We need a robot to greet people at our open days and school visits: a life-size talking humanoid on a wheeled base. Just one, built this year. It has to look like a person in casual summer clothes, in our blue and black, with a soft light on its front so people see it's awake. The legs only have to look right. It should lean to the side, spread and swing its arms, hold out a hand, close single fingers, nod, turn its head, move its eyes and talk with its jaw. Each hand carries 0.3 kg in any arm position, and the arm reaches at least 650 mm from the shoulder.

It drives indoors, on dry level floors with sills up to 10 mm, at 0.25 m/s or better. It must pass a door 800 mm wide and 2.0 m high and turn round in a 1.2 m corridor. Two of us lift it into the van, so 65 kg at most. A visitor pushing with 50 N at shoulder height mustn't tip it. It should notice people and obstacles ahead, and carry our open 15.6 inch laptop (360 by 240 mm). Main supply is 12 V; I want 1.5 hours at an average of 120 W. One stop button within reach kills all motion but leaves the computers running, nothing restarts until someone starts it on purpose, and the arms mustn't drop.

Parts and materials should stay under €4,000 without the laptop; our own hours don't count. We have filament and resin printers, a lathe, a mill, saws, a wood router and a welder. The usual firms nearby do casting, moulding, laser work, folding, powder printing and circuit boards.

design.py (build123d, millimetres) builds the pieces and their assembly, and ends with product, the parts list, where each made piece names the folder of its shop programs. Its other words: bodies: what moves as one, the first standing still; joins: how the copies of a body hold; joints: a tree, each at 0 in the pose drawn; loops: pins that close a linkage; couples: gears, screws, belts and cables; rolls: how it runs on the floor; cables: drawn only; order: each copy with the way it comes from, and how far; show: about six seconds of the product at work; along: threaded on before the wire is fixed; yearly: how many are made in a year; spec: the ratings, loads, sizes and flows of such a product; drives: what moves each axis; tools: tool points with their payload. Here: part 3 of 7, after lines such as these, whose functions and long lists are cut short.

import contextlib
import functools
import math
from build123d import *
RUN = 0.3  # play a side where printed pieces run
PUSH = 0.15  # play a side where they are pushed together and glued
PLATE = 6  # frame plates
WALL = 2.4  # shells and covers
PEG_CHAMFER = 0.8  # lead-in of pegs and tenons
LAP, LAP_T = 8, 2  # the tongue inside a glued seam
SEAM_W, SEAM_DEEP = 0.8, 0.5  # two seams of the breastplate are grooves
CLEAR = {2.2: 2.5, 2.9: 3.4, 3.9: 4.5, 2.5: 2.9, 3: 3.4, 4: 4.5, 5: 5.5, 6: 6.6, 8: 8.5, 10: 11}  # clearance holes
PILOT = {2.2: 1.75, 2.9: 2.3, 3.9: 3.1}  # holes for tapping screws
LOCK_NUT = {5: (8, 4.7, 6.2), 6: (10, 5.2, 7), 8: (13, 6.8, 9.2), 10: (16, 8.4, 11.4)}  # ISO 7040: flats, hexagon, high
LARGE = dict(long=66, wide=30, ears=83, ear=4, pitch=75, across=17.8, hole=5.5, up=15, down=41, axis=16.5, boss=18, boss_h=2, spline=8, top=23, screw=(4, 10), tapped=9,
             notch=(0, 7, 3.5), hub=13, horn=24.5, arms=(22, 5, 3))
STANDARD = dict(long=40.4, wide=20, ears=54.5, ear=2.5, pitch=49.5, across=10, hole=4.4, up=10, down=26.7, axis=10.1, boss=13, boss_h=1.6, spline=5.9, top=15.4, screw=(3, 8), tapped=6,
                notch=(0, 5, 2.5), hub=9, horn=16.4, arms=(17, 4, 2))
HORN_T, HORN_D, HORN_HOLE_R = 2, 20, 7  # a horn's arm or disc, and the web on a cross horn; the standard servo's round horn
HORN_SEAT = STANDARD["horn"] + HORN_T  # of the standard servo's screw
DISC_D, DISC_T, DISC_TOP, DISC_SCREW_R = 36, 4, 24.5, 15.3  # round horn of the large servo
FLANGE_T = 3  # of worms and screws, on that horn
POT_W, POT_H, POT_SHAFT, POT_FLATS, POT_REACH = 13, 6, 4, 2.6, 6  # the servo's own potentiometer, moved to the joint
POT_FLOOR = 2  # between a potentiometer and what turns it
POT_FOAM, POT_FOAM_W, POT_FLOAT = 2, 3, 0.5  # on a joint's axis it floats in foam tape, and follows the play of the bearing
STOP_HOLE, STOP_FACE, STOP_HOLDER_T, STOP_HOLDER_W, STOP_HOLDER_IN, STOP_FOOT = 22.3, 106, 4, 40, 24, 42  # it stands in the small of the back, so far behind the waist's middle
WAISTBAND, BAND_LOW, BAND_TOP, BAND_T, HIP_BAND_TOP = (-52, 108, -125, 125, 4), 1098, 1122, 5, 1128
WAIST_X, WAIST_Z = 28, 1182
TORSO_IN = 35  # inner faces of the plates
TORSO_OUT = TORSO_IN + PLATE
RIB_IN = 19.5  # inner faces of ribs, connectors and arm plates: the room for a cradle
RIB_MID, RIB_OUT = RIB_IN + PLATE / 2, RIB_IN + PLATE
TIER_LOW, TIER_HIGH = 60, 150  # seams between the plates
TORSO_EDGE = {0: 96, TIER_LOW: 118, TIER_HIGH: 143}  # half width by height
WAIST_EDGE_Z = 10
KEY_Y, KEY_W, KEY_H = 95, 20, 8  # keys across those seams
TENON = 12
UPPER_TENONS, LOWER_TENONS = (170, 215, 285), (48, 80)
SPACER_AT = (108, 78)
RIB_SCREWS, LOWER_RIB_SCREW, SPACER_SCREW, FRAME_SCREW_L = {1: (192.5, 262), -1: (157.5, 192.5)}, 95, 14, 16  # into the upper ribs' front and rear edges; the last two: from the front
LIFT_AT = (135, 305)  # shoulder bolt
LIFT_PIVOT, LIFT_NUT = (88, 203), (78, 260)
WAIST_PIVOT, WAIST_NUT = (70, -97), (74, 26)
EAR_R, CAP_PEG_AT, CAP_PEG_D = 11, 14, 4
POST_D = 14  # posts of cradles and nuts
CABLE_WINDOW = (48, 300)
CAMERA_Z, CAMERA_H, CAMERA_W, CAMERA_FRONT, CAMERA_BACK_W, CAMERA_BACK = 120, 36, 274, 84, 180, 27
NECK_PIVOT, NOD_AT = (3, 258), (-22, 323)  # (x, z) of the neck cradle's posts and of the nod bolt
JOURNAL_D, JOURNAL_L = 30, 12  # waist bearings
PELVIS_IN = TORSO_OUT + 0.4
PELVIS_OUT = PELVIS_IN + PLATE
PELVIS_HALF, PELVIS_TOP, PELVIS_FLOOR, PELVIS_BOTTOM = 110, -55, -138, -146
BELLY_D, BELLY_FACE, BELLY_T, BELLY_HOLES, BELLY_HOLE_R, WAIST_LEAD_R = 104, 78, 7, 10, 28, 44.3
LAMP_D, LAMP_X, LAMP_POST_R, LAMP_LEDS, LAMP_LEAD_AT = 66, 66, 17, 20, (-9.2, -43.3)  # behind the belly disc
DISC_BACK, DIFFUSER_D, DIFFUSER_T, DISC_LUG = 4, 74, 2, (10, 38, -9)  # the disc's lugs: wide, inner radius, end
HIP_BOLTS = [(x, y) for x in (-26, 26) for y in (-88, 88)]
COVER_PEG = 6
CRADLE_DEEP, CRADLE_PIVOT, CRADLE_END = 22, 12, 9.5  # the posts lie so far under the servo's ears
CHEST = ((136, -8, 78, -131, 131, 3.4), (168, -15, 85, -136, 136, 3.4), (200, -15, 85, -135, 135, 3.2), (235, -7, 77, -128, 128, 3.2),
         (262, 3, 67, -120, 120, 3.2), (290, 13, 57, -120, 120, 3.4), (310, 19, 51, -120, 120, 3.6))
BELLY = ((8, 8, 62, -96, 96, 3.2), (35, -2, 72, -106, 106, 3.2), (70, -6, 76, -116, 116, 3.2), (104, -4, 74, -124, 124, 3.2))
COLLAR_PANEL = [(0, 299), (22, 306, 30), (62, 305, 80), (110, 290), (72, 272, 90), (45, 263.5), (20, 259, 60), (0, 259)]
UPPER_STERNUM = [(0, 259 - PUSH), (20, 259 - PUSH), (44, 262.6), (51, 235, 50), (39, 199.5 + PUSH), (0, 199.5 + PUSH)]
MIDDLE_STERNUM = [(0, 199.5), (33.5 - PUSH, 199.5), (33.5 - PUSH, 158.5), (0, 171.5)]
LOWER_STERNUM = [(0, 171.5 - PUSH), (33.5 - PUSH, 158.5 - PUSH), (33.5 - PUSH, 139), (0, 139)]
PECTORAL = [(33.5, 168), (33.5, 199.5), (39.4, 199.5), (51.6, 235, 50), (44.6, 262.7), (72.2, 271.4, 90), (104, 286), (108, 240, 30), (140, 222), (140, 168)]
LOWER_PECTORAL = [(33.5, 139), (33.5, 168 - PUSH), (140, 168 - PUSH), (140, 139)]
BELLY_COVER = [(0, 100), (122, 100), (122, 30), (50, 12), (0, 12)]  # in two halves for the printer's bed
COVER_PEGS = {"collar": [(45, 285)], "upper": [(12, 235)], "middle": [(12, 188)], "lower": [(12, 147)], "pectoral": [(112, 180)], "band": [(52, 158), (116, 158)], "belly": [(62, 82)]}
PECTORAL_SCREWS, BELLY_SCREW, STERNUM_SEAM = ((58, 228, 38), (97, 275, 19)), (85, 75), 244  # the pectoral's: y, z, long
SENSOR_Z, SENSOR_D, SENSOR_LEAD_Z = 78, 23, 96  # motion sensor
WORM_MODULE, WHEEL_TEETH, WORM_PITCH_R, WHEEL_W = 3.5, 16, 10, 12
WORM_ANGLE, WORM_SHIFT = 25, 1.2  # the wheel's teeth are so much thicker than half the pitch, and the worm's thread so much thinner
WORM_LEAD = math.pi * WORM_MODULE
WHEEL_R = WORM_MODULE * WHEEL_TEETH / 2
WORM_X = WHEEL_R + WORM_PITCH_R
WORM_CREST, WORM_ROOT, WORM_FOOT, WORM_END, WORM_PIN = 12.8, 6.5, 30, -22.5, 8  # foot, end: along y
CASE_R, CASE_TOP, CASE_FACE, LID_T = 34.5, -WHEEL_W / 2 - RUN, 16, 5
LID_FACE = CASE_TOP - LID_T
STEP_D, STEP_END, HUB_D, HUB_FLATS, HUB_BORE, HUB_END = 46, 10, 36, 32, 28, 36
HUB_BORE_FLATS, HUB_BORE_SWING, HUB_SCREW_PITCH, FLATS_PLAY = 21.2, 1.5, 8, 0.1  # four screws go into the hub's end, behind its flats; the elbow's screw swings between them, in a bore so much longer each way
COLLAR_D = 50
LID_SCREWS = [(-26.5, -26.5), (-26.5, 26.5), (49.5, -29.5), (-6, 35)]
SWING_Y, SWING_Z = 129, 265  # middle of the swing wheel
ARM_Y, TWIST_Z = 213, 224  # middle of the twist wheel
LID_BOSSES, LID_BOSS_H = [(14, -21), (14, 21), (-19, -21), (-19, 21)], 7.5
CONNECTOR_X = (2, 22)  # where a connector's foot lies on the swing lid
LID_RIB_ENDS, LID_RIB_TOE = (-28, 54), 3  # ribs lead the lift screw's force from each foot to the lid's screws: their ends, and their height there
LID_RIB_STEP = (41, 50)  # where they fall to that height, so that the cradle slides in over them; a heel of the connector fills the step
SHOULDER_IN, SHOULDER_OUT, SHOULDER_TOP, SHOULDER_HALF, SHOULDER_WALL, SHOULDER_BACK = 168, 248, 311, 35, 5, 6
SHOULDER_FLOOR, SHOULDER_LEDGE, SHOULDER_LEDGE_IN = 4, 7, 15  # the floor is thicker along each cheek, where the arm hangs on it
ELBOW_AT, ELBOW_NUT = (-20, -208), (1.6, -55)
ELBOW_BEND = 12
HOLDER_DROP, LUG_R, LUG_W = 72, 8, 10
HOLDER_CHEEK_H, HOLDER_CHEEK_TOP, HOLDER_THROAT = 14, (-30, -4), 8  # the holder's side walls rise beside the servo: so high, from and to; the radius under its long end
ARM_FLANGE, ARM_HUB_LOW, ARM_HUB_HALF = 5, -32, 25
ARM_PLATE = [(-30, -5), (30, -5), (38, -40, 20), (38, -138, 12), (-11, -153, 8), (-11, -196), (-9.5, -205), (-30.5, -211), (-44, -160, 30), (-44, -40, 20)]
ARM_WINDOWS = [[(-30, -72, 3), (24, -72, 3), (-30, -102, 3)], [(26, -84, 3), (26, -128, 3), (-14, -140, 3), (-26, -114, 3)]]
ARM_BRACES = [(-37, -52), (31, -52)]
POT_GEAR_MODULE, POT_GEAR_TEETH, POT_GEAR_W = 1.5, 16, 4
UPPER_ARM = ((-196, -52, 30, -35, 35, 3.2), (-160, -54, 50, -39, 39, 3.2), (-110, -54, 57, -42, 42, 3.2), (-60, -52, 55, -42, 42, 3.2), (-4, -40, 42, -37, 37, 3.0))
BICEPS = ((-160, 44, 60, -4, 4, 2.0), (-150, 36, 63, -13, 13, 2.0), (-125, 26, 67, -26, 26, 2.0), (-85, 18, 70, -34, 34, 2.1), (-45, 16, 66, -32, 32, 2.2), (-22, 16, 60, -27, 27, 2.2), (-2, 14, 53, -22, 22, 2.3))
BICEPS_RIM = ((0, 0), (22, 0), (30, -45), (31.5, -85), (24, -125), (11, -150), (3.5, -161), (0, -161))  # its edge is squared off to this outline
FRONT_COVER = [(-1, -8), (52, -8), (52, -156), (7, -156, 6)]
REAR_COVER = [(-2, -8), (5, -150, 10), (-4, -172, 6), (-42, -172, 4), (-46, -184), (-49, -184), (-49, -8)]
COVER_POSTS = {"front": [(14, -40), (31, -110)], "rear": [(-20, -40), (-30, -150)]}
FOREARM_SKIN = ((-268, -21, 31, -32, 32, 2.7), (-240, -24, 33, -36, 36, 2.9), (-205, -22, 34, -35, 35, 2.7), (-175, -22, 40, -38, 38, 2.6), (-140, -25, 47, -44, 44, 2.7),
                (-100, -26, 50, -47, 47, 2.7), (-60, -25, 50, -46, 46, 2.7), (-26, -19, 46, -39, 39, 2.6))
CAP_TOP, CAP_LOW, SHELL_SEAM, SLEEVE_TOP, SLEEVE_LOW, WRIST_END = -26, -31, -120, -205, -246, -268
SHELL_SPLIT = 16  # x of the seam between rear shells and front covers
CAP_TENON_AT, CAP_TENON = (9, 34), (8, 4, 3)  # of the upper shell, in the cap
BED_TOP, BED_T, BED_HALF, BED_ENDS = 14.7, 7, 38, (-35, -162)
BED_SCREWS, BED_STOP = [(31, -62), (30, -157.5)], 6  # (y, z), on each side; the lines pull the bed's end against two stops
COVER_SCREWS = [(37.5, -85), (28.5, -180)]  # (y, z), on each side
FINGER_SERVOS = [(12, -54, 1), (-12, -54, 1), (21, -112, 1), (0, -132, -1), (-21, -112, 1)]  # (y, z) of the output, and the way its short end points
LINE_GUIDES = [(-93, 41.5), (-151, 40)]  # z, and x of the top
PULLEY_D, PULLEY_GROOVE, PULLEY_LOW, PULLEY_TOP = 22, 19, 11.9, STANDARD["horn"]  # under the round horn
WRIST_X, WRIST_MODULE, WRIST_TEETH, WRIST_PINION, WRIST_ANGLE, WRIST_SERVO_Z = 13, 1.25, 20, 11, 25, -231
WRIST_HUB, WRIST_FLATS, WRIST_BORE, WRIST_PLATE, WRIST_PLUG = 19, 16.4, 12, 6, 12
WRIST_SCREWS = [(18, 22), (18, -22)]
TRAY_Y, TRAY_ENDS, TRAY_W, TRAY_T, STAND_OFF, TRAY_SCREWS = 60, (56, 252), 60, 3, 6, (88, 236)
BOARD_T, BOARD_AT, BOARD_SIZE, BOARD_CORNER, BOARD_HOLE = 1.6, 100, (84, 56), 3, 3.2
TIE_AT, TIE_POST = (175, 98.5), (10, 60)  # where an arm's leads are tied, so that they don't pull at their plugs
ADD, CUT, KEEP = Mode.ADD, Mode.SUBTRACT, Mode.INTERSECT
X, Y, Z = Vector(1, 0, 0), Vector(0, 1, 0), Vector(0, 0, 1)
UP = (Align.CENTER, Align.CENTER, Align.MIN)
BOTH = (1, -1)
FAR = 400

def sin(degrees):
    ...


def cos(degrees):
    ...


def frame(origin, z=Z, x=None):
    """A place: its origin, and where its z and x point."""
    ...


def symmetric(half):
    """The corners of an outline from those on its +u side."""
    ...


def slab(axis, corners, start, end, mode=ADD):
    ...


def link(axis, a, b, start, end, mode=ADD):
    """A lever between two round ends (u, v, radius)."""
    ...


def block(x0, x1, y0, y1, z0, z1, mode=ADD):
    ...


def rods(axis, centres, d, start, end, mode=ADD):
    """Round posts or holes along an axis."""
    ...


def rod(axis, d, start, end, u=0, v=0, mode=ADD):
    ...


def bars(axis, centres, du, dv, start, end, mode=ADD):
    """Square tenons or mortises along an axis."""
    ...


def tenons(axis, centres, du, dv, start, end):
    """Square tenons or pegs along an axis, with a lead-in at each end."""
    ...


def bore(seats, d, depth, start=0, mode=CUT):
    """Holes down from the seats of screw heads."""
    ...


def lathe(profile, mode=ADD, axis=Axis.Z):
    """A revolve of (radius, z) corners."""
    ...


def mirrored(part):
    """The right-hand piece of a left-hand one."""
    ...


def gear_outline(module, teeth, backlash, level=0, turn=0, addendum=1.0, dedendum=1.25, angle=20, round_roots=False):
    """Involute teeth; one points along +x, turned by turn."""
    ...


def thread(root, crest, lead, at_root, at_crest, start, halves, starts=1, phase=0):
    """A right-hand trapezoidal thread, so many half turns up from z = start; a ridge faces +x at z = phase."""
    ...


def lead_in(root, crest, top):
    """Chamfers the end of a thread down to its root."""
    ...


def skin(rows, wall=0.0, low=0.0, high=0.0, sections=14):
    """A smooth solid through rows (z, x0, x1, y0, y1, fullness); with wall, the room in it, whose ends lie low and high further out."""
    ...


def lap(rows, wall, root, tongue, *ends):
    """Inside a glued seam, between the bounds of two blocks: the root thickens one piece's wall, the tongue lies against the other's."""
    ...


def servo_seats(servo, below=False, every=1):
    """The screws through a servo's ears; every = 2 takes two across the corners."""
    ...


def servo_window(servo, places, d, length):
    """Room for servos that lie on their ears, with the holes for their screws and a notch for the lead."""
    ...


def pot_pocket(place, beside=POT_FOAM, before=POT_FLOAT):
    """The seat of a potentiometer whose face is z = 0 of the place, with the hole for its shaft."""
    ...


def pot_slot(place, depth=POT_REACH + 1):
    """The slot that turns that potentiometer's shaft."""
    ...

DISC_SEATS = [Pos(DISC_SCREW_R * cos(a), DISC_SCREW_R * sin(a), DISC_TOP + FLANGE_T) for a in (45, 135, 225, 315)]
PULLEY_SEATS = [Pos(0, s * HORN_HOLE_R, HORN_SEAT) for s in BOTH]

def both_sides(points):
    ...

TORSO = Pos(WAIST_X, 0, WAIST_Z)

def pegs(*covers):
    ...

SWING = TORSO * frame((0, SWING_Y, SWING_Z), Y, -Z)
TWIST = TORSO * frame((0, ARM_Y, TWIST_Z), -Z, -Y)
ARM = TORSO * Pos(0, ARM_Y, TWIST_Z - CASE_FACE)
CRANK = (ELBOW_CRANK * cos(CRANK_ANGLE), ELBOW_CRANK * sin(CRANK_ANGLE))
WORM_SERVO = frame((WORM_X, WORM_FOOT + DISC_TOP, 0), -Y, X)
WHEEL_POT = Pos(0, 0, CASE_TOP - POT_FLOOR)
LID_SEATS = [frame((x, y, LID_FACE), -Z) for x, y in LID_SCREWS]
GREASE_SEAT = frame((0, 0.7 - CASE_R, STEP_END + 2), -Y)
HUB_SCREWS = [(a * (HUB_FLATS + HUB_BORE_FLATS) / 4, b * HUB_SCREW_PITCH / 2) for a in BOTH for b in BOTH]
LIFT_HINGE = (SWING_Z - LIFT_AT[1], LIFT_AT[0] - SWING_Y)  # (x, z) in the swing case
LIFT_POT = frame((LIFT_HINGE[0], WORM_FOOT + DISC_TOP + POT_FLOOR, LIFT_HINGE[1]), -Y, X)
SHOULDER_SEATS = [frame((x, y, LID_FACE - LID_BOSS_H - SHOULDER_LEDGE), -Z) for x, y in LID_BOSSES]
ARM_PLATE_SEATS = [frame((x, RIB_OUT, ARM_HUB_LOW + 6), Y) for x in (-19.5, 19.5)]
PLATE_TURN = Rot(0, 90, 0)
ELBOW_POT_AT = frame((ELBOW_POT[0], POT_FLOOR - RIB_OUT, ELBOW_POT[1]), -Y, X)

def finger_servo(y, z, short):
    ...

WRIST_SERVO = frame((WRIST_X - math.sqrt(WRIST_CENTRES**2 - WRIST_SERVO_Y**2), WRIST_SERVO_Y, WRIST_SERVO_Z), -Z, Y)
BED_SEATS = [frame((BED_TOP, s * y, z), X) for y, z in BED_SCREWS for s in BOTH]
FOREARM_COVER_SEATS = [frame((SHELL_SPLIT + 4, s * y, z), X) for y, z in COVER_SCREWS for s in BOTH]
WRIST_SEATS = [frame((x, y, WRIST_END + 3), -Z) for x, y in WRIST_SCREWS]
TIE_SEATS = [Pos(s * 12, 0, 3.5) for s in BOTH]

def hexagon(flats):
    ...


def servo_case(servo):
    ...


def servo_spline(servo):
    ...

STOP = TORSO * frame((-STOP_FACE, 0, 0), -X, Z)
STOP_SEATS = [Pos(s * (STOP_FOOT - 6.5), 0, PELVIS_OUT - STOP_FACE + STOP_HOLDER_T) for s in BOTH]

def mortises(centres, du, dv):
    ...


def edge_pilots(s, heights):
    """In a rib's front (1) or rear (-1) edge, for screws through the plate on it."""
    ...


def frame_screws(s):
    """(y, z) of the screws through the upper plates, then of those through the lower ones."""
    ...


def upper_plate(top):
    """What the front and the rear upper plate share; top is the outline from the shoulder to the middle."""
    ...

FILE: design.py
def make_rear_upper_plate():
    with BuildPart() as plate:
        add(upper_plate([(114, 326, 15), (30, 346, 5), (RIB_OUT + 2, 312), (0, 312)]))
        bars("Y", [(0, NECK_PIVOT[1] + 2)], 2 * RIB_IN + 0.6, 84, -PLATE, PLATE, CUT)  # the neck servo stands out here
        link("Y", (CABLE_WINDOW[0], CABLE_WINDOW[1] - 8, 11), (CABLE_WINDOW[0], CABLE_WINDOW[1] + 12, 11), -PLATE, PLATE, CUT)
        bars("Y", [(RIB_MID, UPPER_TENONS[-1])], PLATE + 1, TENON + 2 * PUSH, -PLATE, PLATE, CUT)
        rods("Y", [(TRAY_Y, TRAY_SCREWS[1]), *[(TIE_AT[1], TIE_AT[0] + s.position.X) for s in TIE_SEATS]], PILOT[2.9], -PLATE, PLATE, CUT)
        rod("Y", CAP_PEG_D + 2 * PUSH, -PLATE, PLATE, LIFT_AT[0] - CAP_PEG_AT, LIFT_AT[1], CUT)
        rods("Y", frame_screws(-1)[0], CLEAR[2.9], -PLATE, PLATE, CUT)
    return plate.part


def lower_plate():
    with BuildPart() as plate:
        slab("Y", [(0, TIER_LOW), (TORSO_EDGE[TIER_LOW], TIER_LOW), (137, 105, 60), (TORSO_EDGE[TIER_HIGH], TIER_HIGH - 8), (TORSO_EDGE[TIER_HIGH], TIER_HIGH), (0, TIER_HIGH)], -PLATE / 2, PLATE / 2)
        tenons("Y", [(KEY_Y, TIER_HIGH), (KEY_Y - 30, TIER_LOW)], KEY_W, 2 * KEY_H, -PLATE / 2, PLATE / 2)
        mortises([(RIB_MID, LOWER_TENONS[1]), SPACER_AT], PLATE, TENON)
    return plate.part


def make_front_lower_plate():
    with BuildPart() as plate:
        add(lower_plate())
        mortises([(0, CAMERA_Z)], CAMERA_BACK_W, CAMERA_H)
        mortises(pegs("belly", "lower"), COVER_PEG, COVER_PEG)
        rod("Y", PILOT[2.9], -PLATE, PLATE, *BELLY_SCREW, CUT)
        rod("Y", 6, -PLATE, PLATE, 0, SENSOR_LEAD_Z, CUT)
        rods("Y", frame_screws(1)[1], CLEAR[2.9], -PLATE, PLATE, CUT)
    return plate.part


def make_rear_lower_plate():
    with BuildPart() as plate:
        add(lower_plate())
        bars("Y", [(0, CAMERA_Z), (112, CAMERA_Z)], 26, 28, -PLATE, PLATE, CUT)  # cable openings
        rod("Y", PILOT[2.9], -PLATE, PLATE, TRAY_Y, TRAY_SCREWS[0], CUT)
    return plate.part


def make_waist_plate():
    """Front and rear; the journal points along +x."""
    with BuildPart() as plate:
        slab("X", symmetric([(0, -20), (40, -5), (TORSO_EDGE[0], WAIST_EDGE_Z, 12), (TORSO_EDGE[TIER_LOW], TIER_LOW)]), TORSO_IN, TORSO_OUT)
        rod("X", 84, TORSO_IN, TORSO_OUT)
        rod("X", JOURNAL_D, TORSO_OUT, TORSO_OUT + JOURNAL_L)
        chamfer(plate.edges().group_by(Axis.X)[-1], 0.8)
        rods("X", [(s * WAIST_NUT[0], WAIST_NUT[1]) for s in BOTH], POST_D + 2 * RUN, 0, FAR, CUT)
        bars("X", [(s * RIB_MID, LOWER_TENONS[0]) for s in BOTH], PLATE + 2 * PUSH, TENON + 2 * PUSH, 0, FAR, CUT)
        bars("X", [(s * (KEY_Y - 30), TIER_LOW) for s in BOTH], KEY_W + 2 * PUSH, 2 * KEY_H + 2 * PUSH, 0, FAR, CUT)
        pot_slot(waist_pot())
    return plate.part


def waist_pot():
    return frame((TORSO_OUT + JOURNAL_L + RUN + POT_FLOOR, 0, 0), -X)


def make_upper_rib():
    with BuildPart() as rib:
        slab("Y", [(-TORSO_IN, TIER_HIGH - 10), (TORSO_IN, TIER_HIGH - 10), (TORSO_IN, 302), (0, 312, 10), (NOD_AT[0] + 12, NOD_AT[1] + 3), (-TORSO_IN, NOD_AT[1])], -PLATE / 2, PLATE / 2)
        rod("Y", 25.8, -PLATE / 2, PLATE / 2, *NOD_AT)
        tenons("X", [(0, z) for z in UPPER_TENONS], PLATE, TENON, -TORSO_OUT, TORSO_OUT)
        slab("Y", [(-20, 160, 5), (20, 160, 5), (20, 228, 5), (-20, 228, 5)], -PLATE, PLATE, CUT)
        rod("Y", POST_D + 2 * RUN, -PLATE, PLATE, *NECK_PIVOT, CUT)
        rod("Y", CLEAR[8], -PLATE, PLATE, *NOD_AT, CUT)
        for s in BOTH:
            edge_pilots(s, RIB_SCREWS[s])
    return rib.part


def make_lower_rib():
    with BuildPart() as rib:
        block(-TORSO_IN, TORSO_IN, -PLATE / 2, PLATE / 2, LOWER_TENONS[0] - 10, CAMERA_Z - CAMERA_H / 2)
        tenons("X", [(0, z) for z in LOWER_TENONS], PLATE, TENON, -TORSO_OUT, TORSO_OUT)
        rod("Y", 30, -PLATE, PLATE, 0, 70, CUT)
        edge_pilots(1, [LOWER_RIB_SCREW])
    return rib.part


def make_torso_spacer():
    with BuildPart() as spacer:
        Box(2 * TORSO_IN, PLATE, 2 * TENON + 4)
        slab("Y", [(10, 0), (TORSO_IN, 0), (TORSO_IN, SPACER_SCREW + 6), (18, SPACER_SCREW + 6, 3)], -PLATE / 2, PLATE / 2)
        tenons("X", [(0, 0)], PLATE, TENON, -TORSO_OUT, TORSO_OUT)
        edge_pilots(1, [SPACER_SCREW])
    return spacer.part


# ---------------------------------------------------------------- waist

PELVIS_SEATS = [frame((PELVIS_OUT, s * (PELVIS_HALF - 4.5), z), X) for s in BOTH for z in (PELVIS_TOP - 12, PELVIS_FLOOR + 8)]
BAND_SEATS = [frame((x, s * (PELVIS_HALF + 8), (BAND_LOW + BAND_TOP) / 2 - WAIST_Z), s * Y) for x in (-10, 10) for s in BOTH]
BELLY_DISC = frame((BELLY_FACE - BELLY_T, 0, 0), X, Z)
BELLY_DISC_SEATS = [frame((0, s * (BELLY_D / 2 - 2.5), DISC_LUG[2] + 4), s * Y) for s in BOTH]  # through the hub's wall
LAMP = frame((LAMP_X, 0, 0), X, Z)
LAMP_SEATS = [Pos(LAMP_POST_R * cos(a), LAMP_POST_R * sin(a), BOARD_T) for a in (0, 120, 240)]


def pelvis_plate(hub_d, hub_end):
    with BuildPart() as plate:
        slab("X", symmetric([(0, PELVIS_BOTTOM), (PELVIS_HALF, PELVIS_BOTTOM), (PELVIS_HALF, PELVIS_TOP, 8), (48, PELVIS_TOP + 8, 10), (44, -20)]), PELVIS_IN, PELVIS_OUT)
        rod("X", BELLY_D - 2, PELVIS_IN, PELVIS_OUT)
        rod("X", hub_d, PELVIS_OUT, hub_end)
        rod("X", JOURNAL_D + 2 * RUN, PELVIS_IN, TORSO_OUT + JOURNAL_L + RUN, mode=CUT)
        bore(PELVIS_SEATS, CLEAR[3.9], PLATE)
        bars("X", [(s * WAIST_PIVOT[0], WAIST_PIVOT[1]) for s in BOTH], 20 + 2 * PUSH, 20 + 2 * PUSH, 0, FAR, CUT)
    return plate.part

def make_front_pelvis_plate():
    seat = TORSO_OUT + JOURNAL_L + RUN + POT_FLOOR + 3
    with BuildPart() as plate:
        add(pelvis_plate(BELLY_D - 2, BELLY_FACE - BELLY_T))
        rod("X", BELLY_D - 10, seat, FAR, mode=CUT)
        bore([LAMP * s for s in LAMP_SEATS], 6, 12, BOARD_T, ADD)
        bore([LAMP * s for s in LAMP_SEATS], PILOT[2.2], 8)
        bore([BELLY_DISC * s for s in BELLY_DISC_SEATS], CLEAR[2.9], 4)
        bore([BELLY_DISC * s for s in BELLY_DISC_SEATS], 6.2, 0, -3)
        pot_pocket(waist_pot())
        rods("X", [(0, -WAIST_LEAD_R), LAMP_LEAD_AT], 5, 0, FAR, CUT)  # for the leads of potentiometer and lamp
    return plate.part


def make_rear_pelvis_plate():
    with BuildPart() as plate:
        add(pelvis_plate(JOURNAL_D + 16, TORSO_OUT + JOURNAL_L + 3))
        rod("X", 30, 0, FAR, 0, -80, CUT)  # the harness comes out here
        bore([(TORSO * Rot(0, 0, 180)).inverse() * STOP * seat for seat in STOP_SEATS], PILOT[2.9], STOP_HOLDER_T + PLATE)
    return plate.part


def make_cradle_bearing():
    """Carries a waist cradle's post from a pelvis plate."""
    with BuildPart() as bearing:
        bars("Z", [(0, 0)], 26, 26, RIB_IN, PELVIS_IN)
        tenons("Z", [(0, 0)], 20, 20, PELVIS_IN - 1, PELVIS_OUT)
        rod("Z", POST_D + 2 * RUN, 0, RIB_OUT + 1, mode=CUT)
    return bearing.part


def make_pelvis_floor():
    with BuildPart() as floor:
        block(-PELVIS_IN, PELVIS_IN, -PELVIS_HALF, PELVIS_HALF, PELVIS_BOTTOM, PELVIS_TOP - 2)
        block(-FAR, FAR, 9 - PELVIS_HALF, PELVIS_HALF - 9, PELVIS_FLOOR, 0, CUT)
        bore([turn * seat for turn in (HERE, Rot(0, 0, 180)) for seat in PELVIS_SEATS], PILOT[3.9], 21)
        bore(BAND_SEATS, PILOT[3.9], 18)
        rods("Z", HIP_BOLTS, CLEAR[6], -FAR, PELVIS_FLOOR, CUT)
    return floor.part


def make_belly_disc():
    r, (wide, inner, end) = BELLY_D / 2, DISC_LUG
    spigot = r - 5 - PUSH
    with BuildPart() as window:
        link("Z", (-2.5, 0, 3.5), (1.5, 0, 5), 0, BELLY_T)
    with BuildPart() as lugs:
        lathe([(inner, DISC_BACK + 1), (inner, end), (spigot - PEG_CHAMFER, end), (spigot, end + PEG_CHAMFER), (spigot, DISC_BACK + 1)])
        block(-wide / 2, wide / 2, -FAR, FAR, -FAR, FAR, KEEP)
    with BuildPart() as disc:
        lathe([(0, DISC_BACK), (r - 7.5, DISC_BACK), (r - 7.5, -3), (spigot, -3), (spigot, 0), (r, 0), (r, BELLY_T, 4), (38, BELLY_T), (37, BELLY_T - 1), (0, BELLY_T - 1)])
        add(lugs.part)
        with PolarLocations(BELLY_HOLE_R, BELLY_HOLES):
            add(window.part, mode=CUT)
        bore(BELLY_DISC_SEATS, PILOT[2.9], 13)
        Cylinder(6, 3 * BELLY_T, mode=CUT)
    return disc.part


def make_belly_diffuser():
    """Opal sheet behind the disc's windows."""
    with BuildPart() as sheet:
        rod("Z", DIFFUSER_D, 0, DIFFUSER_T)
    return sheet.part


def make_belly_lamp():
    with BuildPart() as lamp:
        rod("Z", LAMP_D, 0, BOARD_T)
        bore(LAMP_SEATS, CLEAR[2.2], BOARD_T)
        bars("Z", [(0, 0)], 5, 5, BOARD_T, 2 * BOARD_T)
        with Locations((0, 0, BOARD_T)), PolarLocations(BELLY_HOLE_R, LAMP_LEDS):
            Box(5, 5, BOARD_T, align=UP)
    return lamp.part


# ---------------------------------------------------------------- chest covers

def cover(rows, corners, at, posts=(), floor=()):
    """A panel of the skin, with square pegs for the front plates; floor is an edge along which a wall runs back to them."""
    with BuildPart() as room:
        add(skin(rows, WALL, 1, 1, 10))
        bars("X", at, COVER_PEG + 4, COVER_PEG + 4, 0, FAR, CUT)
        if posts:
            rods("X", posts, 10, 0, FAR, CUT)
        if floor:
            slab("X", [*[(y, z + WALL) for y, z in floor], *[(y, z - WALL) for y, z in floor[::-1]]], 0, FAR, CUT)
    with BuildPart() as panel:
        slab("X", corners, TORSO_OUT, FAR)
        add(skin(rows, sections=10), mode=KEEP)
        add(room.part, mode=CUT)
        tenons("X", at, COVER_PEG, COVER_PEG, TORSO_IN + 0.5, TORSO_OUT + 1)
    return panel.part


def centre_cover(rows, half, name):
    return cover(rows, symmetric(half), [(s * y, z) for y, z in COVER_PEGS[name] for s in BOTH])


def with_seam(panel, *bounds):
    with BuildPart() as groove:
        block(0, FAR, *bounds)
        add(skin(CHEST, SEAM_DEEP, 1, 1, 10), mode=CUT)
    with BuildPart() as grooved:
        add(panel)
        add(groove.part, mode=CUT)
    return grooved.part


def make_collar_panel():
    return with_seam(centre_cover(CHEST, COLLAR_PANEL, "collar"), -SEAM_W / 2, SEAM_W / 2, STERNUM_SEAM, CHEST[-1][0])


def make_upper_sternum():
    return with_seam(centre_cover(CHEST, UPPER_STERNUM, "upper"), -FAR, FAR, STERNUM_SEAM - SEAM_W / 2, STERNUM_SEAM + SEAM_W / 2)


def make_middle_sternum():
    return centre_cover(CHEST, MIDDLE_STERNUM, "middle")


def make_lower_sternum():
    return centre_cover(CHEST, LOWER_STERNUM, "lower")


PECTORAL_SEATS = [frame((TORSO_IN - 1 + long, y, z), X) for y, z, long in PECTORAL_SCREWS]
BELLY_SEAT = frame((TORSO_IN + 9.5, *BELLY_SCREW), X)


@functools.cache
def make_pectoral_left():
    with BuildPart() as panel:
        add(cover(CHEST, PECTORAL, COVER_PEGS["pectoral"], [(y, z) for y, z, _ in PECTORAL_SCREWS]))
        bore(PECTORAL_SEATS, CLEAR[2.9], 40)
        bore(PECTORAL_SEATS, 6.4, 0, -20)
    return panel.part


def make_pectoral_right():
    return mirrored(make_pectoral_left())


@functools.cache
def make_lower_pectoral_left():
    return cover(CHEST, LOWER_PECTORAL, COVER_PEGS["band"])


def make_lower_pectoral_right():
    return mirrored(make_lower_pectoral_left())


@functools.cache
def make_belly_cover_left():
    with BuildPart() as panel:
        add(cover(BELLY, BELLY_COVER, COVER_PEGS["belly"], [BELLY_SCREW], BELLY_COVER[2:]))
        bore([BELLY_SEAT], CLEAR[2.9], 5)
        bore([BELLY_SEAT], 6.4, 0, -40)
        rod("X", BELLY_D + 4, 0, FAR, mode=CUT)
        slab("X", symmetric([(0, SENSOR_Z - 14), (24, SENSOR_Z - 14, 4), (28, SENSOR_Z + 14, 4), (0, SENSOR_Z + 14)]), 0, FAR, CUT)  # the motion sensor looks out here
    return panel.part


def make_belly_cover_right():
    return mirrored(make_belly_cover_left())


def make_depth_camera():
    half = CAMERA_H / 2
    with BuildPart() as camera:
        slab("Z", [(TORSO_OUT, 14 - CAMERA_W / 2), (CAMERA_FRONT, -CAMERA_W / 2, 3), (CAMERA_FRONT, CAMERA_W / 2, 3), (TORSO_OUT, CAMERA_W / 2 - 14)], -half, half)
        fillet(camera.edges().filter_by(Axis.Y).group_by(Axis.X)[-1], 2.5)
        block(CAMERA_BACK, TORSO_OUT, -CAMERA_BACK_W / 2, CAMERA_BACK_W / 2, -half, half)
        rods("X", [(y, 0) for y in (-62, -13, 13)], 15, CAMERA_FRONT - 2, FAR, CUT)  # projector and two lenses
        rod("X", 4, CAMERA_FRONT - 1, FAR, -39, 0, CUT)  # its pilot lamp's window
    return camera.part


def make_motion_sensor():
    with BuildPart() as sensor:
        block(-16, 16, -12, 12, 0, 12)
        lathe([(0, 12), (SENSOR_D / 2, 12), (SENSOR_D / 2, 27, 11), (0, 27)])
    return sensor.part


# ---------------------------------------------------------------- worm gearboxes

def make_worm():
    """In the servo's frame."""
    middle, end = DISC_TOP + WORM_FOOT, DISC_TOP + WORM_FOOT - WORM_END
    thick = lambda r: WORM_LEAD / 2 - WORM_SHIFT - 0.3 - 2 * (r - WORM_PITCH_R) * math.tan(math.radians(WORM_ANGLE))
    with BuildPart() as worm:
        lathe([(0, DISC_TOP), (DISC_D / 2, DISC_TOP), (DISC_D / 2, DISC_TOP + FLANGE_T), (WORM_CREST + 0.1, DISC_TOP + FLANGE_T), (WORM_CREST + 0.1, end - 4 * WORM_LEAD + 0.5),
               (WORM_PIN / 2, end - 4 * WORM_LEAD + 0.5), (WORM_PIN / 2, end + 5.4), (WORM_PIN / 2 - 0.6, end + 6), (0, end + 6)])
        bore(DISC_SEATS, CLEAR[2.2], FLANGE_T)
        add(thread(WORM_ROOT, WORM_CREST, WORM_LEAD, thick(WORM_ROOT), thick(WORM_CREST), end - 4 * WORM_LEAD, 8, phase=middle))
        lead_in(WORM_ROOT, WORM_CREST, end)
    return worm.part


def hub_bore(start, end):
    with BuildPart() as hole:
        link("Z", (0, -HUB_BORE_SWING, HUB_BORE / 2), (0, HUB_BORE_SWING, HUB_BORE / 2), start, end)
        bars("Z", [(s * HUB_BORE_FLATS, 0) for s in BOTH], HUB_BORE_FLATS, HUB_D, CASE_FACE, end, CUT)
    return hole.part


def hub_seats(z):
    return [Pos(x, y, z) for x, y in HUB_SCREWS]


def make_worm_wheel():
    twist = math.degrees(WHEEL_W * WORM_MODULE / (2 * WORM_PITCH_R) / WHEEL_R)
    with BuildPart() as wheel:
        loft([gear_outline(WORM_MODULE, WHEEL_TEETH, 0.35 - WORM_SHIFT, s * WHEEL_W / 2, s * twist / 2, 0.8, 1.05, WORM_ANGLE, True) for s in (-1, 1)], ruled=True)
        lathe([(0, 0), (STEP_D / 2, 0), (STEP_D / 2, STEP_END), (HUB_D / 2, STEP_END), (HUB_D / 2, HUB_END - 0.8), (HUB_D / 2 - 0.8, HUB_END), (0, HUB_END)])
        bars("Z", [(s * (HUB_FLATS / 2 + 5), 0) for s in BOTH], 10, HUB_D, CASE_FACE + RUN, HUB_END, CUT)
        add(hub_bore(-WHEEL_W, HUB_END), mode=CUT)
        link("Z", (0, 0, 4.5), (-HUB_BORE / 2, 0, 8), -WHEEL_W / 2, -WHEEL_W / 2 + 3.5)  # the tab that turns the potentiometer
        pot_slot(WHEEL_POT)
        bore(hub_seats(HUB_END), PILOT[2.9], 15)
    return wheel.part


def case_outline(start, end):
    rod("Z", 2 * CASE_R, start, end)
    slab("Z", [(5, -CASE_R + 0.5), (WORM_X + 16.5, -CASE_R + 0.5, 5), (WORM_X + 16.5, WORM_FOOT - 6), (5, WORM_FOOT - 6)], start, end)
    for x, y in LID_SCREWS[:2]:
        link("Z", (x, y, 5), (0.6 * x, 0.6 * y, 11), start, end)
    rod("Z", 9, start, end, *LID_SCREWS[3])


def worm_room():
    rod("Y", 2 * (WORM_CREST + 0.5), WORM_END - RUN, WORM_FOOT, WORM_X, 0, CUT)
    rod("Y", DISC_D + 1.5, WORM_FOOT - FLANGE_T - 2.6, WORM_FOOT + DISC_T + 2, WORM_X, 0, CUT)


@functools.cache
def worm_case():
    ears = WORM_FOOT + DISC_TOP - LARGE["ear"]
    near, far = WORM_X + LARGE["axis"] + 0.3, WORM_X + LARGE["axis"] - LARGE["long"] - 0.3
    with BuildPart() as case:
        case_outline(CASE_TOP, CASE_FACE)
        block(far - 10, far, 24, ears, CASE_TOP, CASE_FACE)  # the servo's two posts
        slab("Z", [(near - 2, 0), (near + 10, 16), (near + 10, ears), (near, ears), (near, 24), (near - 2, 24)], CASE_TOP, CASE_FACE)
        bars("Z", [(far - 5, ears - 7), (near + 5, ears - 7)], 10, 14, -13, 0)
        lathe([(0, -20), (WHEEL_R + 3.5, -20), (WHEEL_R + 3.5, WHEEL_W / 2 + 0.6), (STEP_D / 2 + RUN, WHEEL_W / 2 + 0.6), (STEP_D / 2 + RUN, STEP_END + RUN),
               (HUB_D / 2 + RUN, STEP_END + RUN), (HUB_D / 2 + RUN, 20), (0, 20)], CUT)
        worm_room()
        rod("Y", WORM_PIN + 2 * RUN, WORM_END - 6.5, 0, WORM_X, 0, CUT)
        for d, y0, y1 in ((WORM_PIN + 2 * RUN, WORM_END - 6.5, 0), (2 * WORM_CREST + 1, WORM_END - RUN, WORM_FOOT), (DISC_D + 1.5, WORM_FOOT - FLANGE_T - 2.6, WORM_FOOT + DISC_T + 2)):
            block(WORM_X - d / 2, WORM_X + d / 2, y0, y1, -20, 0, CUT)  # the worm is laid in from the lid's side
        bore(LID_SEATS, PILOT[2.9], 18)
        bore([GREASE_SEAT], PILOT[2.9], CASE_R - HUB_D / 2)  # a screw shuts the hub's grease hole
        bore([GREASE_SEAT], 6.2, 0, -1)
        bore([WORM_SERVO * s for s in servo_seats(LARGE, below=True)], PILOT[3.9], 17.5)
    return case.part


@functools.cache
def worm_lid():
    with BuildPart() as ridge:
        rod("Y", 2 * WORM_CREST + 6, WORM_END - 3, WORM_FOOT - 6, WORM_X, 0)
        block(0, FAR, -FAR, FAR, CASE_TOP - 1, FAR, CUT)
    with BuildPart() as lid:
        case_outline(LID_FACE, CASE_TOP)
        add(ridge.part)
        block(WORM_X - WORM_PIN / 2, WORM_X + WORM_PIN / 2, WORM_END - 6.2, WORM_END - 0.6, CASE_TOP, -WORM_PIN / 2 - RUN)  # keeps the worm's pin down
        worm_room()
        block(WORM_X - DISC_D / 2 - 0.75, FAR, WORM_FOOT - FLANGE_T - 2.6, FAR, -FAR, 0, CUT)
        pot_pocket(WHEEL_POT)
        bore(LID_SEATS, CLEAR[2.9], LID_T)
    return lid.part


@functools.cache
def make_twist_case_left():
    return worm_case()


def make_twist_case_right():
    return mirrored(make_twist_case_left())


@functools.cache
def make_twist_lid_left():
    with BuildPart() as lid:
        add(worm_lid())
        bars("Z", LID_BOSSES, 9, 9, LID_FACE - LID_BOSS_H, LID_FACE)
        bore(SHOULDER_SEATS, PILOT[2.9], SHOULDER_LEDGE + 10.5)
    return lid.part


def make_twist_lid_right():
    return mirrored(make_twist_lid_left())


@functools.cache
def make_swing_case_left():
    x, z = LIFT_HINGE
    with BuildPart() as case:
        add(worm_case())
        slab("Y", [(1.5 - CASE_R, CASE_TOP), (x - 9, CASE_TOP, 6), (x - 9, CASE_FACE, 8), (1.5 - CASE_R, CASE_FACE)], RUN - TORSO_IN, TORSO_IN - RUN)
        slab("Z", [(-CASE_R, RUN - TORSO_IN), (-20, -28.3), (-28, -18), (-CASE_R, -10)], CASE_TOP, CASE_FACE)
        slab("Z", [(-CASE_R, TORSO_IN - RUN), (-20, 28.3), (-28, 18), (-CASE_R, 10)], CASE_TOP, CASE_FACE)
        bore(LID_SEATS, PILOT[2.9], 18)
        rod("Y", CLEAR[8], -FAR, FAR, x, z, CUT)
    return case.part


def make_swing_case_right():
    return mirrored(make_swing_case_left())


@functools.cache
def make_swing_lid_left():
    """The connectors' dovetails are pushed into its two blocks from the sides; they are glued there and along the ribs."""
    (upper, lower), top, toe = LID_RIB_ENDS, LID_FACE - 8, LID_FACE - LID_RIB_TOE
    with BuildPart() as lid:
        add(worm_lid())
        for s in BOTH:
            slab("Y", [(upper, LID_FACE), (upper, toe), (CONNECTOR_X[0] - 14, top), (CONNECTOR_X[0], top), (CONNECTOR_X[0], LID_FACE)], s * (RIB_IN - 5), s * RIB_MID)
            slab("Y", [(CONNECTOR_X[1], LID_FACE), (CONNECTOR_X[1], top), (LID_RIB_STEP[0], top), (LID_RIB_STEP[1], toe), (lower, toe), (lower, LID_FACE)], s * RIB_IN, s * (WORM_FOOT - 6))
            block(CONNECTOR_X[0] - 5, CONNECTOR_X[1] + 1, s * (RIB_IN - 5), s * RIB_OUT, LID_FACE - 8, LID_FACE)
            slab("Y", dovetail(PUSH), s * RIB_IN, s * (RIB_OUT + 1), CUT)
        worm_room()
    return lid.part


def make_swing_lid_right():
    return mirrored(make_swing_lid_left())


def dovetail(play):
    """(x, z) in the swing lid."""
    x0, x1 = CONNECTOR_X[0] - play, CONNECTOR_X[1] - 4 + play
    return [(x0, LID_FACE), (x1, LID_FACE), (x1 - 3, LID_FACE - 8), (x0 + 3, LID_FACE - 8)]


def make_connector():
    post = (SWING_Z - LIFT_PIVOT[1], LIFT_PIVOT[0] - SWING_Y)
    low, heel = LID_FACE - 8 - PUSH, LID_FACE - LID_RIB_TOE - PUSH
    with BuildPart() as connector:
        slab("Y", [(CONNECTOR_X[0] - 5, low), (LID_RIB_STEP[0] + PUSH, low), (LID_RIB_STEP[1] + PUSH, heel), (LID_RIB_ENDS[1], heel), (post[0] + 11, post[1] + 5), (post[0] - 3, post[1] - 11.5), (CONNECTOR_X[0] - 5, low - 10, 6)], -PLATE / 2, PLATE / 2)
        slab("Y", [*dovetail(0)[:3], (CONNECTOR_X[1] - 7, low), (CONNECTOR_X[0] + 3, low), dovetail(0)[3]], -PLATE / 2, PLATE / 2)
        rod("Y", 25, -PLATE / 2, PLATE / 2, *post)
        rod("Y", POST_D + 2 * RUN, -PLATE, PLATE, *post, CUT)
        link("Y", (20, low - 8, 2.5), (42, low - 13, 5), -PLATE, PLATE, CUT)
    return connector.part


@functools.cache
def make_lift_pot_holder_left():
    """Clamped under the two upper screws of the swing servo."""
    y, x, z = WORM_FOOT + DISC_TOP, *LIFT_HINGE
    seat = POT_W + 2 * (POT_FOAM + WALL)
    with BuildPart() as holder:
        slab("Y", [(WORM_X + LARGE["axis"] - LARGE["long"] - 0.3, -14), (-22, -14, 3), (x - 10, z - 11, 4), (x - 10, z + 9, 4), (WORM_X + LARGE["axis"] - LARGE["long"] - 0.3, z + 9)], y, y + 3)
        bars("Y", [LIFT_HINGE], seat, seat, y, y + POT_FLOOR + POT_H)
        pot_pocket(LIFT_POT)
        bore([WORM_SERVO * s for s in servo_seats(LARGE, below=True)[2:]], CLEAR[3.9], 0, -3)
    return holder.part


def make_lift_pot_holder_right():
    return mirrored(make_lift_pot_holder_left())


def make_lift_pot_cap():
    """Sits on the shoulder bolt's nut and holds the potentiometer's shaft; its peg keeps both from turning. z = 0 is the nut's seat."""
    top = WORM_FOOT + DISC_TOP - TORSO_OUT - 0.4
    with BuildPart() as cap:
        link("Z", (0, 0, 9.5), (-CAP_PEG_AT, 0, 3.5), 0, top)
        rod("Z", CAP_PEG_D, -4, 0, -CAP_PEG_AT, 0)
        slab("Z", hexagon(LOCK_NUT[8][0] + 2 * PUSH), 0, LOCK_NUT[8][2] + 0.1, CUT)
        pot_slot(HERE, top)
    return cap.part


def hub_socket(place):
    """The hole for a worm wheel's hub, with its flats; four screws draw the hub's end against its floor."""
    with BuildPart() as hub:
        rod("Z", HUB_D + 2 * PUSH, CASE_FACE, HUB_END)
        block(-HUB_FLATS / 2 - FLATS_PLAY, HUB_FLATS / 2 + FLATS_PLAY, -FAR, FAR, 0, FAR, KEEP)
        add(hub_bore(CASE_FACE, HUB_END + 20))
        rods("Z", HUB_SCREWS, CLEAR[2.9], HUB_END - 1, HUB_END + 20)
    return place * hub.part


@functools.cache
def make_shoulder_left():
    """Joins the swing wheel to the twist case; in the torso's frame, about the swing wheel's middle."""
    floor = TWIST_Z - LID_FACE + LID_BOSS_H - SWING_Z
    y0, y1, top = SHOULDER_IN - SWING_Y, SHOULDER_OUT - SWING_Y, SHOULDER_TOP - SWING_Z
    low, ledge, cheek = floor + SHOULDER_FLOOR, floor + SHOULDER_LEDGE, SHOULDER_HALF - SHOULDER_WALL
    local = (TORSO * Pos(0, SWING_Y, SWING_Z)).inverse()
    with BuildPart() as shoulder:
        slab("X", [(y0, floor), (y1, floor), (y1, top, 60), (y0, top, 3)], -SHOULDER_HALF, SHOULDER_HALF)
        fillet(shoulder.edges().filter_by(lambda e: abs(e.center().X) > SHOULDER_HALF - 0.1 and e.center().Z > floor + 1 and e.center().Y > y0 + 0.1), 2)
        slab("Y", symmetric([(0, low), (SHOULDER_LEDGE_IN - 2 * (ledge - low), low), (SHOULDER_LEDGE_IN, ledge), (cheek, ledge, 2), (cheek, FAR), (0, FAR)]), y0 + SHOULDER_BACK, FAR, CUT)
        rod("Y", COLLAR_D, CASE_FACE + RUN, y0)
        block(-FAR, FAR, 0, FAR, -FAR, floor, CUT)
        for s in BOTH:
            for y, high in ((y0 + 22, 34), (y0 + 40, 26)):
                link("X", (y, floor + 16, 3), (y - 3, floor + 16 + high, 3), s * (SHOULDER_HALF - 2), s * FAR, CUT)  # two flutes in each cheek
        add(hub_socket(local * SWING), mode=CUT)
        rod("Z", 26, -FAR, 0, 0, ARM_Y - SWING_Y, CUT)  # over the twist potentiometer
        bore([local * TWIST * s for s in SHOULDER_SEATS], CLEAR[2.9], SHOULDER_LEDGE)
    return shoulder.part


def make_shoulder_right():
    return mirrored(make_shoulder_left())


# ---------------------------------------------------------------- upper arm

def make_arm_hub():
    with BuildPart() as hub:
        rod("Z", 62, -ARM_FLANGE, -RUN)
        block(-ARM_HUB_HALF, ARM_HUB_HALF, -RIB_IN, RIB_IN, ARM_HUB_LOW, -ARM_FLANGE)
        add(hub_socket(ARM.inverse() * TWIST), mode=CUT)
        bore([turn * s for turn in (HERE, Rot(0, 0, 180)) for s in ARM_PLATE_SEATS], PILOT[3.9], 21)
    return hub.part


def arm_plate():
    with BuildPart() as plate:
        slab("Y", ARM_PLATE, -PLATE / 2, PLATE / 2)
        rod("Y", 2 * EAR_R, -PLATE / 2, PLATE / 2, *ELBOW_AT)
        for window in ARM_WINDOWS:
            slab("Y", window, -PLATE, PLATE, CUT)
        rod("Y", CLEAR[8], -PLATE, PLATE, *ELBOW_AT, CUT)
        rod("Y", POST_D + 2 * RUN, -PLATE, PLATE, *ELBOW_NUT, CUT)
        rods("Y", [(s.position.X, s.position.Z) for s in ARM_PLATE_SEATS], CLEAR[3.9], -PLATE, PLATE, CUT)
        rods("Y", COVER_POSTS["front"] + COVER_POSTS["rear"], PILOT[2.9], -PLATE, PLATE, CUT)
        mortises(ARM_BRACES, PLATE, TENON)
    return plate.part


def lengthwise(plate):
    """A side plate is printed with its length along x."""
    with BuildPart() as turned:
        with Locations(PLATE_TURN.inverse()):
            add(plate)
    return turned.part


def make_outer_arm_plate():
    return lengthwise(arm_plate())


@functools.cache
def make_inner_arm_plate_left():
    """Takes the elbow's potentiometer from the inside."""
    with BuildPart() as plate:
        add(arm_plate())
        pot_pocket(Pos(0, RIB_MID, 0) * ELBOW_POT_AT, PUSH, 0)
    return lengthwise(plate.part)


def make_inner_arm_plate_right():
    return mirrored(make_inner_arm_plate_left())


def make_arm_brace():
    with BuildPart() as brace:
        Box(PLATE, 2 * RIB_IN, 2 * TENON)
        tenons("Y", [(0, 0)], PLATE, TENON, -RIB_OUT, RIB_OUT)
        bars("X", [(0, 0)], 2 * COVER_PEG + 2 * PUSH, COVER_PEG + 2 * PUSH, -PLATE, PLATE, CUT)  # for the biceps cover's peg
    return brace.part


def make_elbow_holder():
    """Its two cheeks carry the screw's pull from the servo's far ear to the lug."""
    half, floor = RIB_IN - 2.5, -LARGE["down"] - 0.5
    back, front = LARGE["axis"] - LARGE["long"] - CRADLE_END, LARGE["axis"] + CRADLE_END
    with BuildPart() as holder:
        slab("Y", [(back, 0), *((x, HOLDER_CHEEK_H, 10) for x in HOLDER_CHEEK_TOP), (front, 0), (front, floor + 4, 8), (12, floor - 8), (-12, floor - 8),
                   (-16, -CRADLE_DEEP + 6, HOLDER_THROAT), (back, -CRADLE_DEEP + 6)], -half, half)
        bars("Z", [(0, 0)], FAR, LARGE["wide"] + 0.5, 0, FAR, CUT)
        link("Y", (0, floor - 4, 12), (0, -HOLDER_DROP, LUG_R), -LUG_W / 2, LUG_W / 2)
        servo_window(LARGE, [HERE], 3.9, 16)
        rod("Y", CLEAR[8], -FAR, FAR, 0, -HOLDER_DROP, CUT)
        block(10, FAR, -6, 6, floor, floor + 9, CUT)  # the lead's way out
    return holder.part


def make_pot_pinion():
    """In the potentiometer's frame."""
    with BuildPart() as pinion:
        extrude(gear_outline(POT_GEAR_MODULE, POT_GEAR_TEETH, 0.25, POT_FLOOR + 0.5, 90), amount=POT_GEAR_W, dir=Z)
        pot_slot(HERE)
    return pinion.part


def arm_cover(corners, posts):
    """A side cover of the upper arm, on two posts."""
    with BuildPart() as room:
        add(skin(UPPER_ARM, WALL, 1, 1, 10))
        rods("Y", posts, 10, RIB_OUT, FAR, CUT)
    with BuildPart() as panel:
        slab("Y", corners, RIB_OUT, FAR)
        add(skin(UPPER_ARM, sections=10), mode=KEEP)
        add(room.part, mode=CUT)
        bore(cover_seats(posts), CLEAR[2.9], 5)
        bore(cover_seats(posts), 6.4, 0, -30)
    return panel.part


def cover_seats(posts, s=1):
    return [frame((x, s * (RIB_OUT + 4), z), s * Y) for x, z in posts]


@functools.cache
def make_front_arm_cover_left():
    return arm_cover(FRONT_COVER, COVER_POSTS["front"])


def make_front_arm_cover_right():
    return mirrored(make_front_arm_cover_left())


@functools.cache
def make_rear_arm_cover_left():
    return arm_cover(REAR_COVER, COVER_POSTS["rear"])


def make_rear_arm_cover_right():
    return mirrored(make_rear_arm_cover_left())


def make_biceps_cover():
    x, z = ARM_BRACES[1]
    with BuildPart() as room:
        add(skin(BICEPS, WALL, -5, 1))
        bars("X", [(0, z)], 2 * COVER_PEG + 6, COVER_PEG + 4, 0, FAR, CUT)
    with BuildPart() as panel:
        slab("Y", [(34, 0), (FAR, 0), (FAR, -170), (53, -170), (53, -100, 200), (49, -40, 100)], -FAR, FAR)
        add(skin(BICEPS), mode=KEEP)
        add(room.part, mode=CUT)
        slab("X", symmetric(BICEPS_RIM), 0, FAR, KEEP)
        bars("X", [(0, z)], 2 * COVER_PEG + 6, COVER_PEG + 4, x + PLATE / 2, 56)
        tenons("X", [(0, z)], 2 * COVER_PEG, COVER_PEG, x - PLATE / 2, x + PLATE / 2 + 1)
    return panel.part


# ---------------------------------------------------------------- forearm and wrist

def make_standard_servo():
    return servo_case(STANDARD)


def make_standard_servo_output():
    return servo_spline(STANDARD)


def forearm_shell(top, low, x0, x1, pads):
    """A length of the forearm's skin; pads (x0, x1, y, z0, z1) reach in from both sides, as far as y."""
    with BuildPart() as room:
        add(skin(FOREARM_SKIN, WALL, 1, 1))
        for back, front, y, z0, z1 in pads:
            for s in BOTH:
                block(back, front, s * y, s * FAR, z0, z1, CUT)
    with BuildPart() as shell:
        block(x0, x1, -FAR, FAR, low, top)
        add(skin(FOREARM_SKIN), mode=KEEP)
        add(room.part, mode=CUT)
    return shell.part


def cover_post(k):
    y, z = COVER_SCREWS[k]
    return SHELL_SPLIT - 10, SHELL_SPLIT + 4, y - 3.5, z - 4.5, z + 4.5


def bed_ledge(k):
    """A rib from the back of the shell up to the servo bed."""
    y, z = BED_SCREWS[k]
    return -FAR, BED_TOP - BED_T, y - 4, z - 5, z + 5


def forearm_lap(seam, rows=FOREARM_SKIN):
    """On the piece under the seam; it is pushed into the shell above."""
    return lap(rows, WALL, (-FAR, SHELL_SPLIT, -FAR, FAR, seam - LAP, seam), (-FAR, SHELL_SPLIT, -FAR, FAR, seam, seam + LAP), 1, 1)

def make_upper_forearm_shell():
    (x, y), (long, wide, high) = CAP_TENON_AT, CAP_TENON
    with BuildPart() as shell:
        add(forearm_shell(CAP_LOW, SHELL_SEAM, -FAR, SHELL_SPLIT, [cover_post(0), bed_ledge(0), (-FAR, SHELL_SPLIT, y - wide, CAP_LOW - LAP, CAP_LOW + 1)]))
        tenons("Z", both_sides([(x, y)]), long, wide, CAP_LOW - 1, CAP_LOW + high)
        bore(FOREARM_COVER_SEATS[:2], PILOT[2.9], 14.5)
        bore(BED_SEATS[:2], PILOT[2.9], 17.5)
    return shell.part


def make_lower_forearm_shell():
    end = BED_ENDS[1] - PUSH
    with BuildPart() as shell:
        add(forearm_shell(SHELL_SEAM, SLEEVE_TOP, -FAR, SHELL_SPLIT, [cover_post(1), bed_ledge(1), (-FAR, BED_TOP, bed_ledge(1)[2], end - BED_STOP, end)]))
        add(forearm_lap(SHELL_SEAM))
        bore(FOREARM_COVER_SEATS[2:], PILOT[2.9], 14.5)
        bore(BED_SEATS[2:], PILOT[2.9], 17.5)
    return shell.part


def forearm_cover(top, low, k):
    with BuildPart() as shell:
        add(forearm_shell(top, low, SHELL_SPLIT, FAR, [cover_post(k)]))
        bore(FOREARM_COVER_SEATS[2 * k:2 * k + 2], CLEAR[2.9], 4)
        bore(FOREARM_COVER_SEATS[2 * k:2 * k + 2], 6.2, 0, -40)
    return shell.part


def make_upper_forearm_cover():
    return forearm_cover(CAP_LOW - 0.3, SHELL_SEAM - 0.3, 0)


def make_lower_forearm_cover():
    return forearm_cover(SHELL_SEAM - 0.6, SLEEVE_TOP + 0.3, 1)


def make_forearm_cap():
    with BuildPart() as cap:
        block(-FAR, FAR, -FAR, FAR, CAP_LOW, CAP_TOP - 0.01)
        add(skin(FOREARM_SKIN), mode=KEEP)
        slab("Y", [(-14, CAP_TOP - 1), (14, CAP_TOP - 1), (LUG_R - 0.5, 2), (0.5 - LUG_R, 2)], RUN - RIB_IN, RIB_IN - RUN)
        rod("Y", 2 * LUG_R, RUN - RIB_IN, RIB_IN - RUN)
        for s in BOTH:  # a rib ties each of the crank's lugs to the hinge
            slab("Y", [(4, CAP_TOP - 1), (CRANK[0] + 2, CAP_TOP - 1), (CRANK[0] + LUG_R - 1, CRANK[1] - 3), (CRANK[0], CRANK[1] + LUG_R - 1), (4, -5)], s * (LUG_W / 2 + RUN), s * (LUG_W / 2 + RUN + 5))
            rod("Y", 2 * LUG_R, s * (LUG_W / 2 + RUN), s * (LUG_W / 2 + RUN + 5), *CRANK)
        rods("Y", [(0, 0), CRANK], CLEAR[8], -FAR, FAR, CUT)
        block(-15, 4, -9, 9, CAP_LOW, CAP_TOP + 12, CUT)  # the servo leads come in here
        long, wide, high = CAP_TENON
        bars("Z", both_sides([CAP_TENON_AT]), long + 2 * PUSH, wide + 2 * PUSH, CAP_LOW, CAP_LOW + high + RUN, CUT)
    return cap.part


def make_elbow_gear():
    """Fast on the forearm's cap, round the elbow bolt; it turns the potentiometer's pinion."""
    with BuildPart() as gear:
        extrude(gear_outline(POT_GEAR_MODULE, POT_GEAR_TEETH, 0.25, 0, 90 - ELBOW_BEND + 180 / POT_GEAR_TEETH), amount=POT_GEAR_W + 0.5, dir=Z)
        slab("Z", [(-7, -4), (7, -4), (12, CAP_TOP), (-4, CAP_TOP)], 0, POT_GEAR_W + 0.5)
        rod("Z", CLEAR[8], 0, FAR, mode=CUT)
    return gear.part


def make_servo_bed():
    with BuildPart() as bed:
        slab("X", symmetric([(0, BED_ENDS[0]), (25, BED_ENDS[0], 3), (35, -55, 5), (35, -70), (33, -76), (33, -91), (BED_HALF, -98), (BED_HALF, -142), (35, BED_ENDS[1], 1), (0, BED_ENDS[1])]), BED_TOP - BED_T, BED_TOP)
        for z, top in LINE_GUIDES:
            slab("Z", [(BED_TOP, -27), (top - 9, -27, 3), (top + 1, -12, 3), (top + 1, 12, 3), (top - 9, 27, 3), (BED_TOP, 27)], z - 1.5, z + 1.5)
            link("Z", (top - 3.5, -9, 2), (top - 3.5, 9, 2), z - 2, z + 2, CUT)
        link("Z", (BED_TOP + 14, -21, 2), (BED_TOP + 14, 21, 2), LINE_GUIDES[1][0] - 2, LINE_GUIDES[1][0] + 2, CUT)
        servo_window(STANDARD, [finger_servo(*s) for s in FINGER_SERVOS], 2.9, 9.5)
        bars("X", [(0, -122)], 24, STANDARD["long"] + 0.4, 0, BED_TOP, CUT)  # three servos stand in one window
        bore(BED_SEATS, CLEAR[2.9], BED_T)
    return bed.part


def make_line_pulley():
    r, g, hub, middle = PULLEY_D / 2, PULLEY_GROOVE / 2, STANDARD["hub"] / 2 + PUSH, (PULLEY_LOW + PULLEY_TOP) / 2
    with BuildPart() as pulley:
        lathe([(hub, PULLEY_LOW), (r, PULLEY_LOW), (r, middle - 1.5), (g, middle - 0.3), (g, middle + 0.3), (r, middle + 1.5), (r, PULLEY_TOP), (hub, PULLEY_TOP)])
        bore(PULLEY_SEATS, PILOT[2.2], HORN_SEAT)
        bars("Z", [(s * g, 0) for s in BOTH], 2 * (g - HORN_HOLE_R + 0.6), 1.2, middle - 0.6, FAR, CUT)  # the lines go from the groove to the horn through two slits
    return pulley.part


def make_wrist_sleeve():
    shelf = WRIST_SERVO_Z + 7
    with BuildPart() as room:
        add(skin(FOREARM_SKIN, WALL, 1, 1))
        block(-FAR, FAR, -FAR, FAR, WRIST_SERVO_Z, shelf, CUT)
        rods("Z", WRIST_SCREWS, 8, SLEEVE_LOW, shelf, CUT)
    with BuildPart() as sleeve:
        block(-FAR, FAR, -FAR, FAR, SLEEVE_LOW, SLEEVE_TOP)
        add(skin(FOREARM_SKIN), mode=KEEP)
        add(room.part, mode=CUT)
        add(forearm_lap(SLEEVE_TOP, tuple((SLEEVE_TOP + k * LAP, *FOREARM_SKIN[2][1:]) for k in (-2, 0, 2))))  # straight, as it goes in from below
        servo_window(STANDARD, [WRIST_SERVO], 2.9, 9.5)
        bars("Z", [(WRIST_SERVO.position.X, 0)], STANDARD["wide"] + 0.6, STANDARD["ears"] + 0.6, SLEEVE_LOW, WRIST_SERVO_Z, CUT)
        rod("Z", WRIST_BORE + 2, -FAR, 0, WRIST_X + 2, 0, CUT)
        bore(WRIST_SEATS, PILOT[2.9], 34)
    return sleeve.part
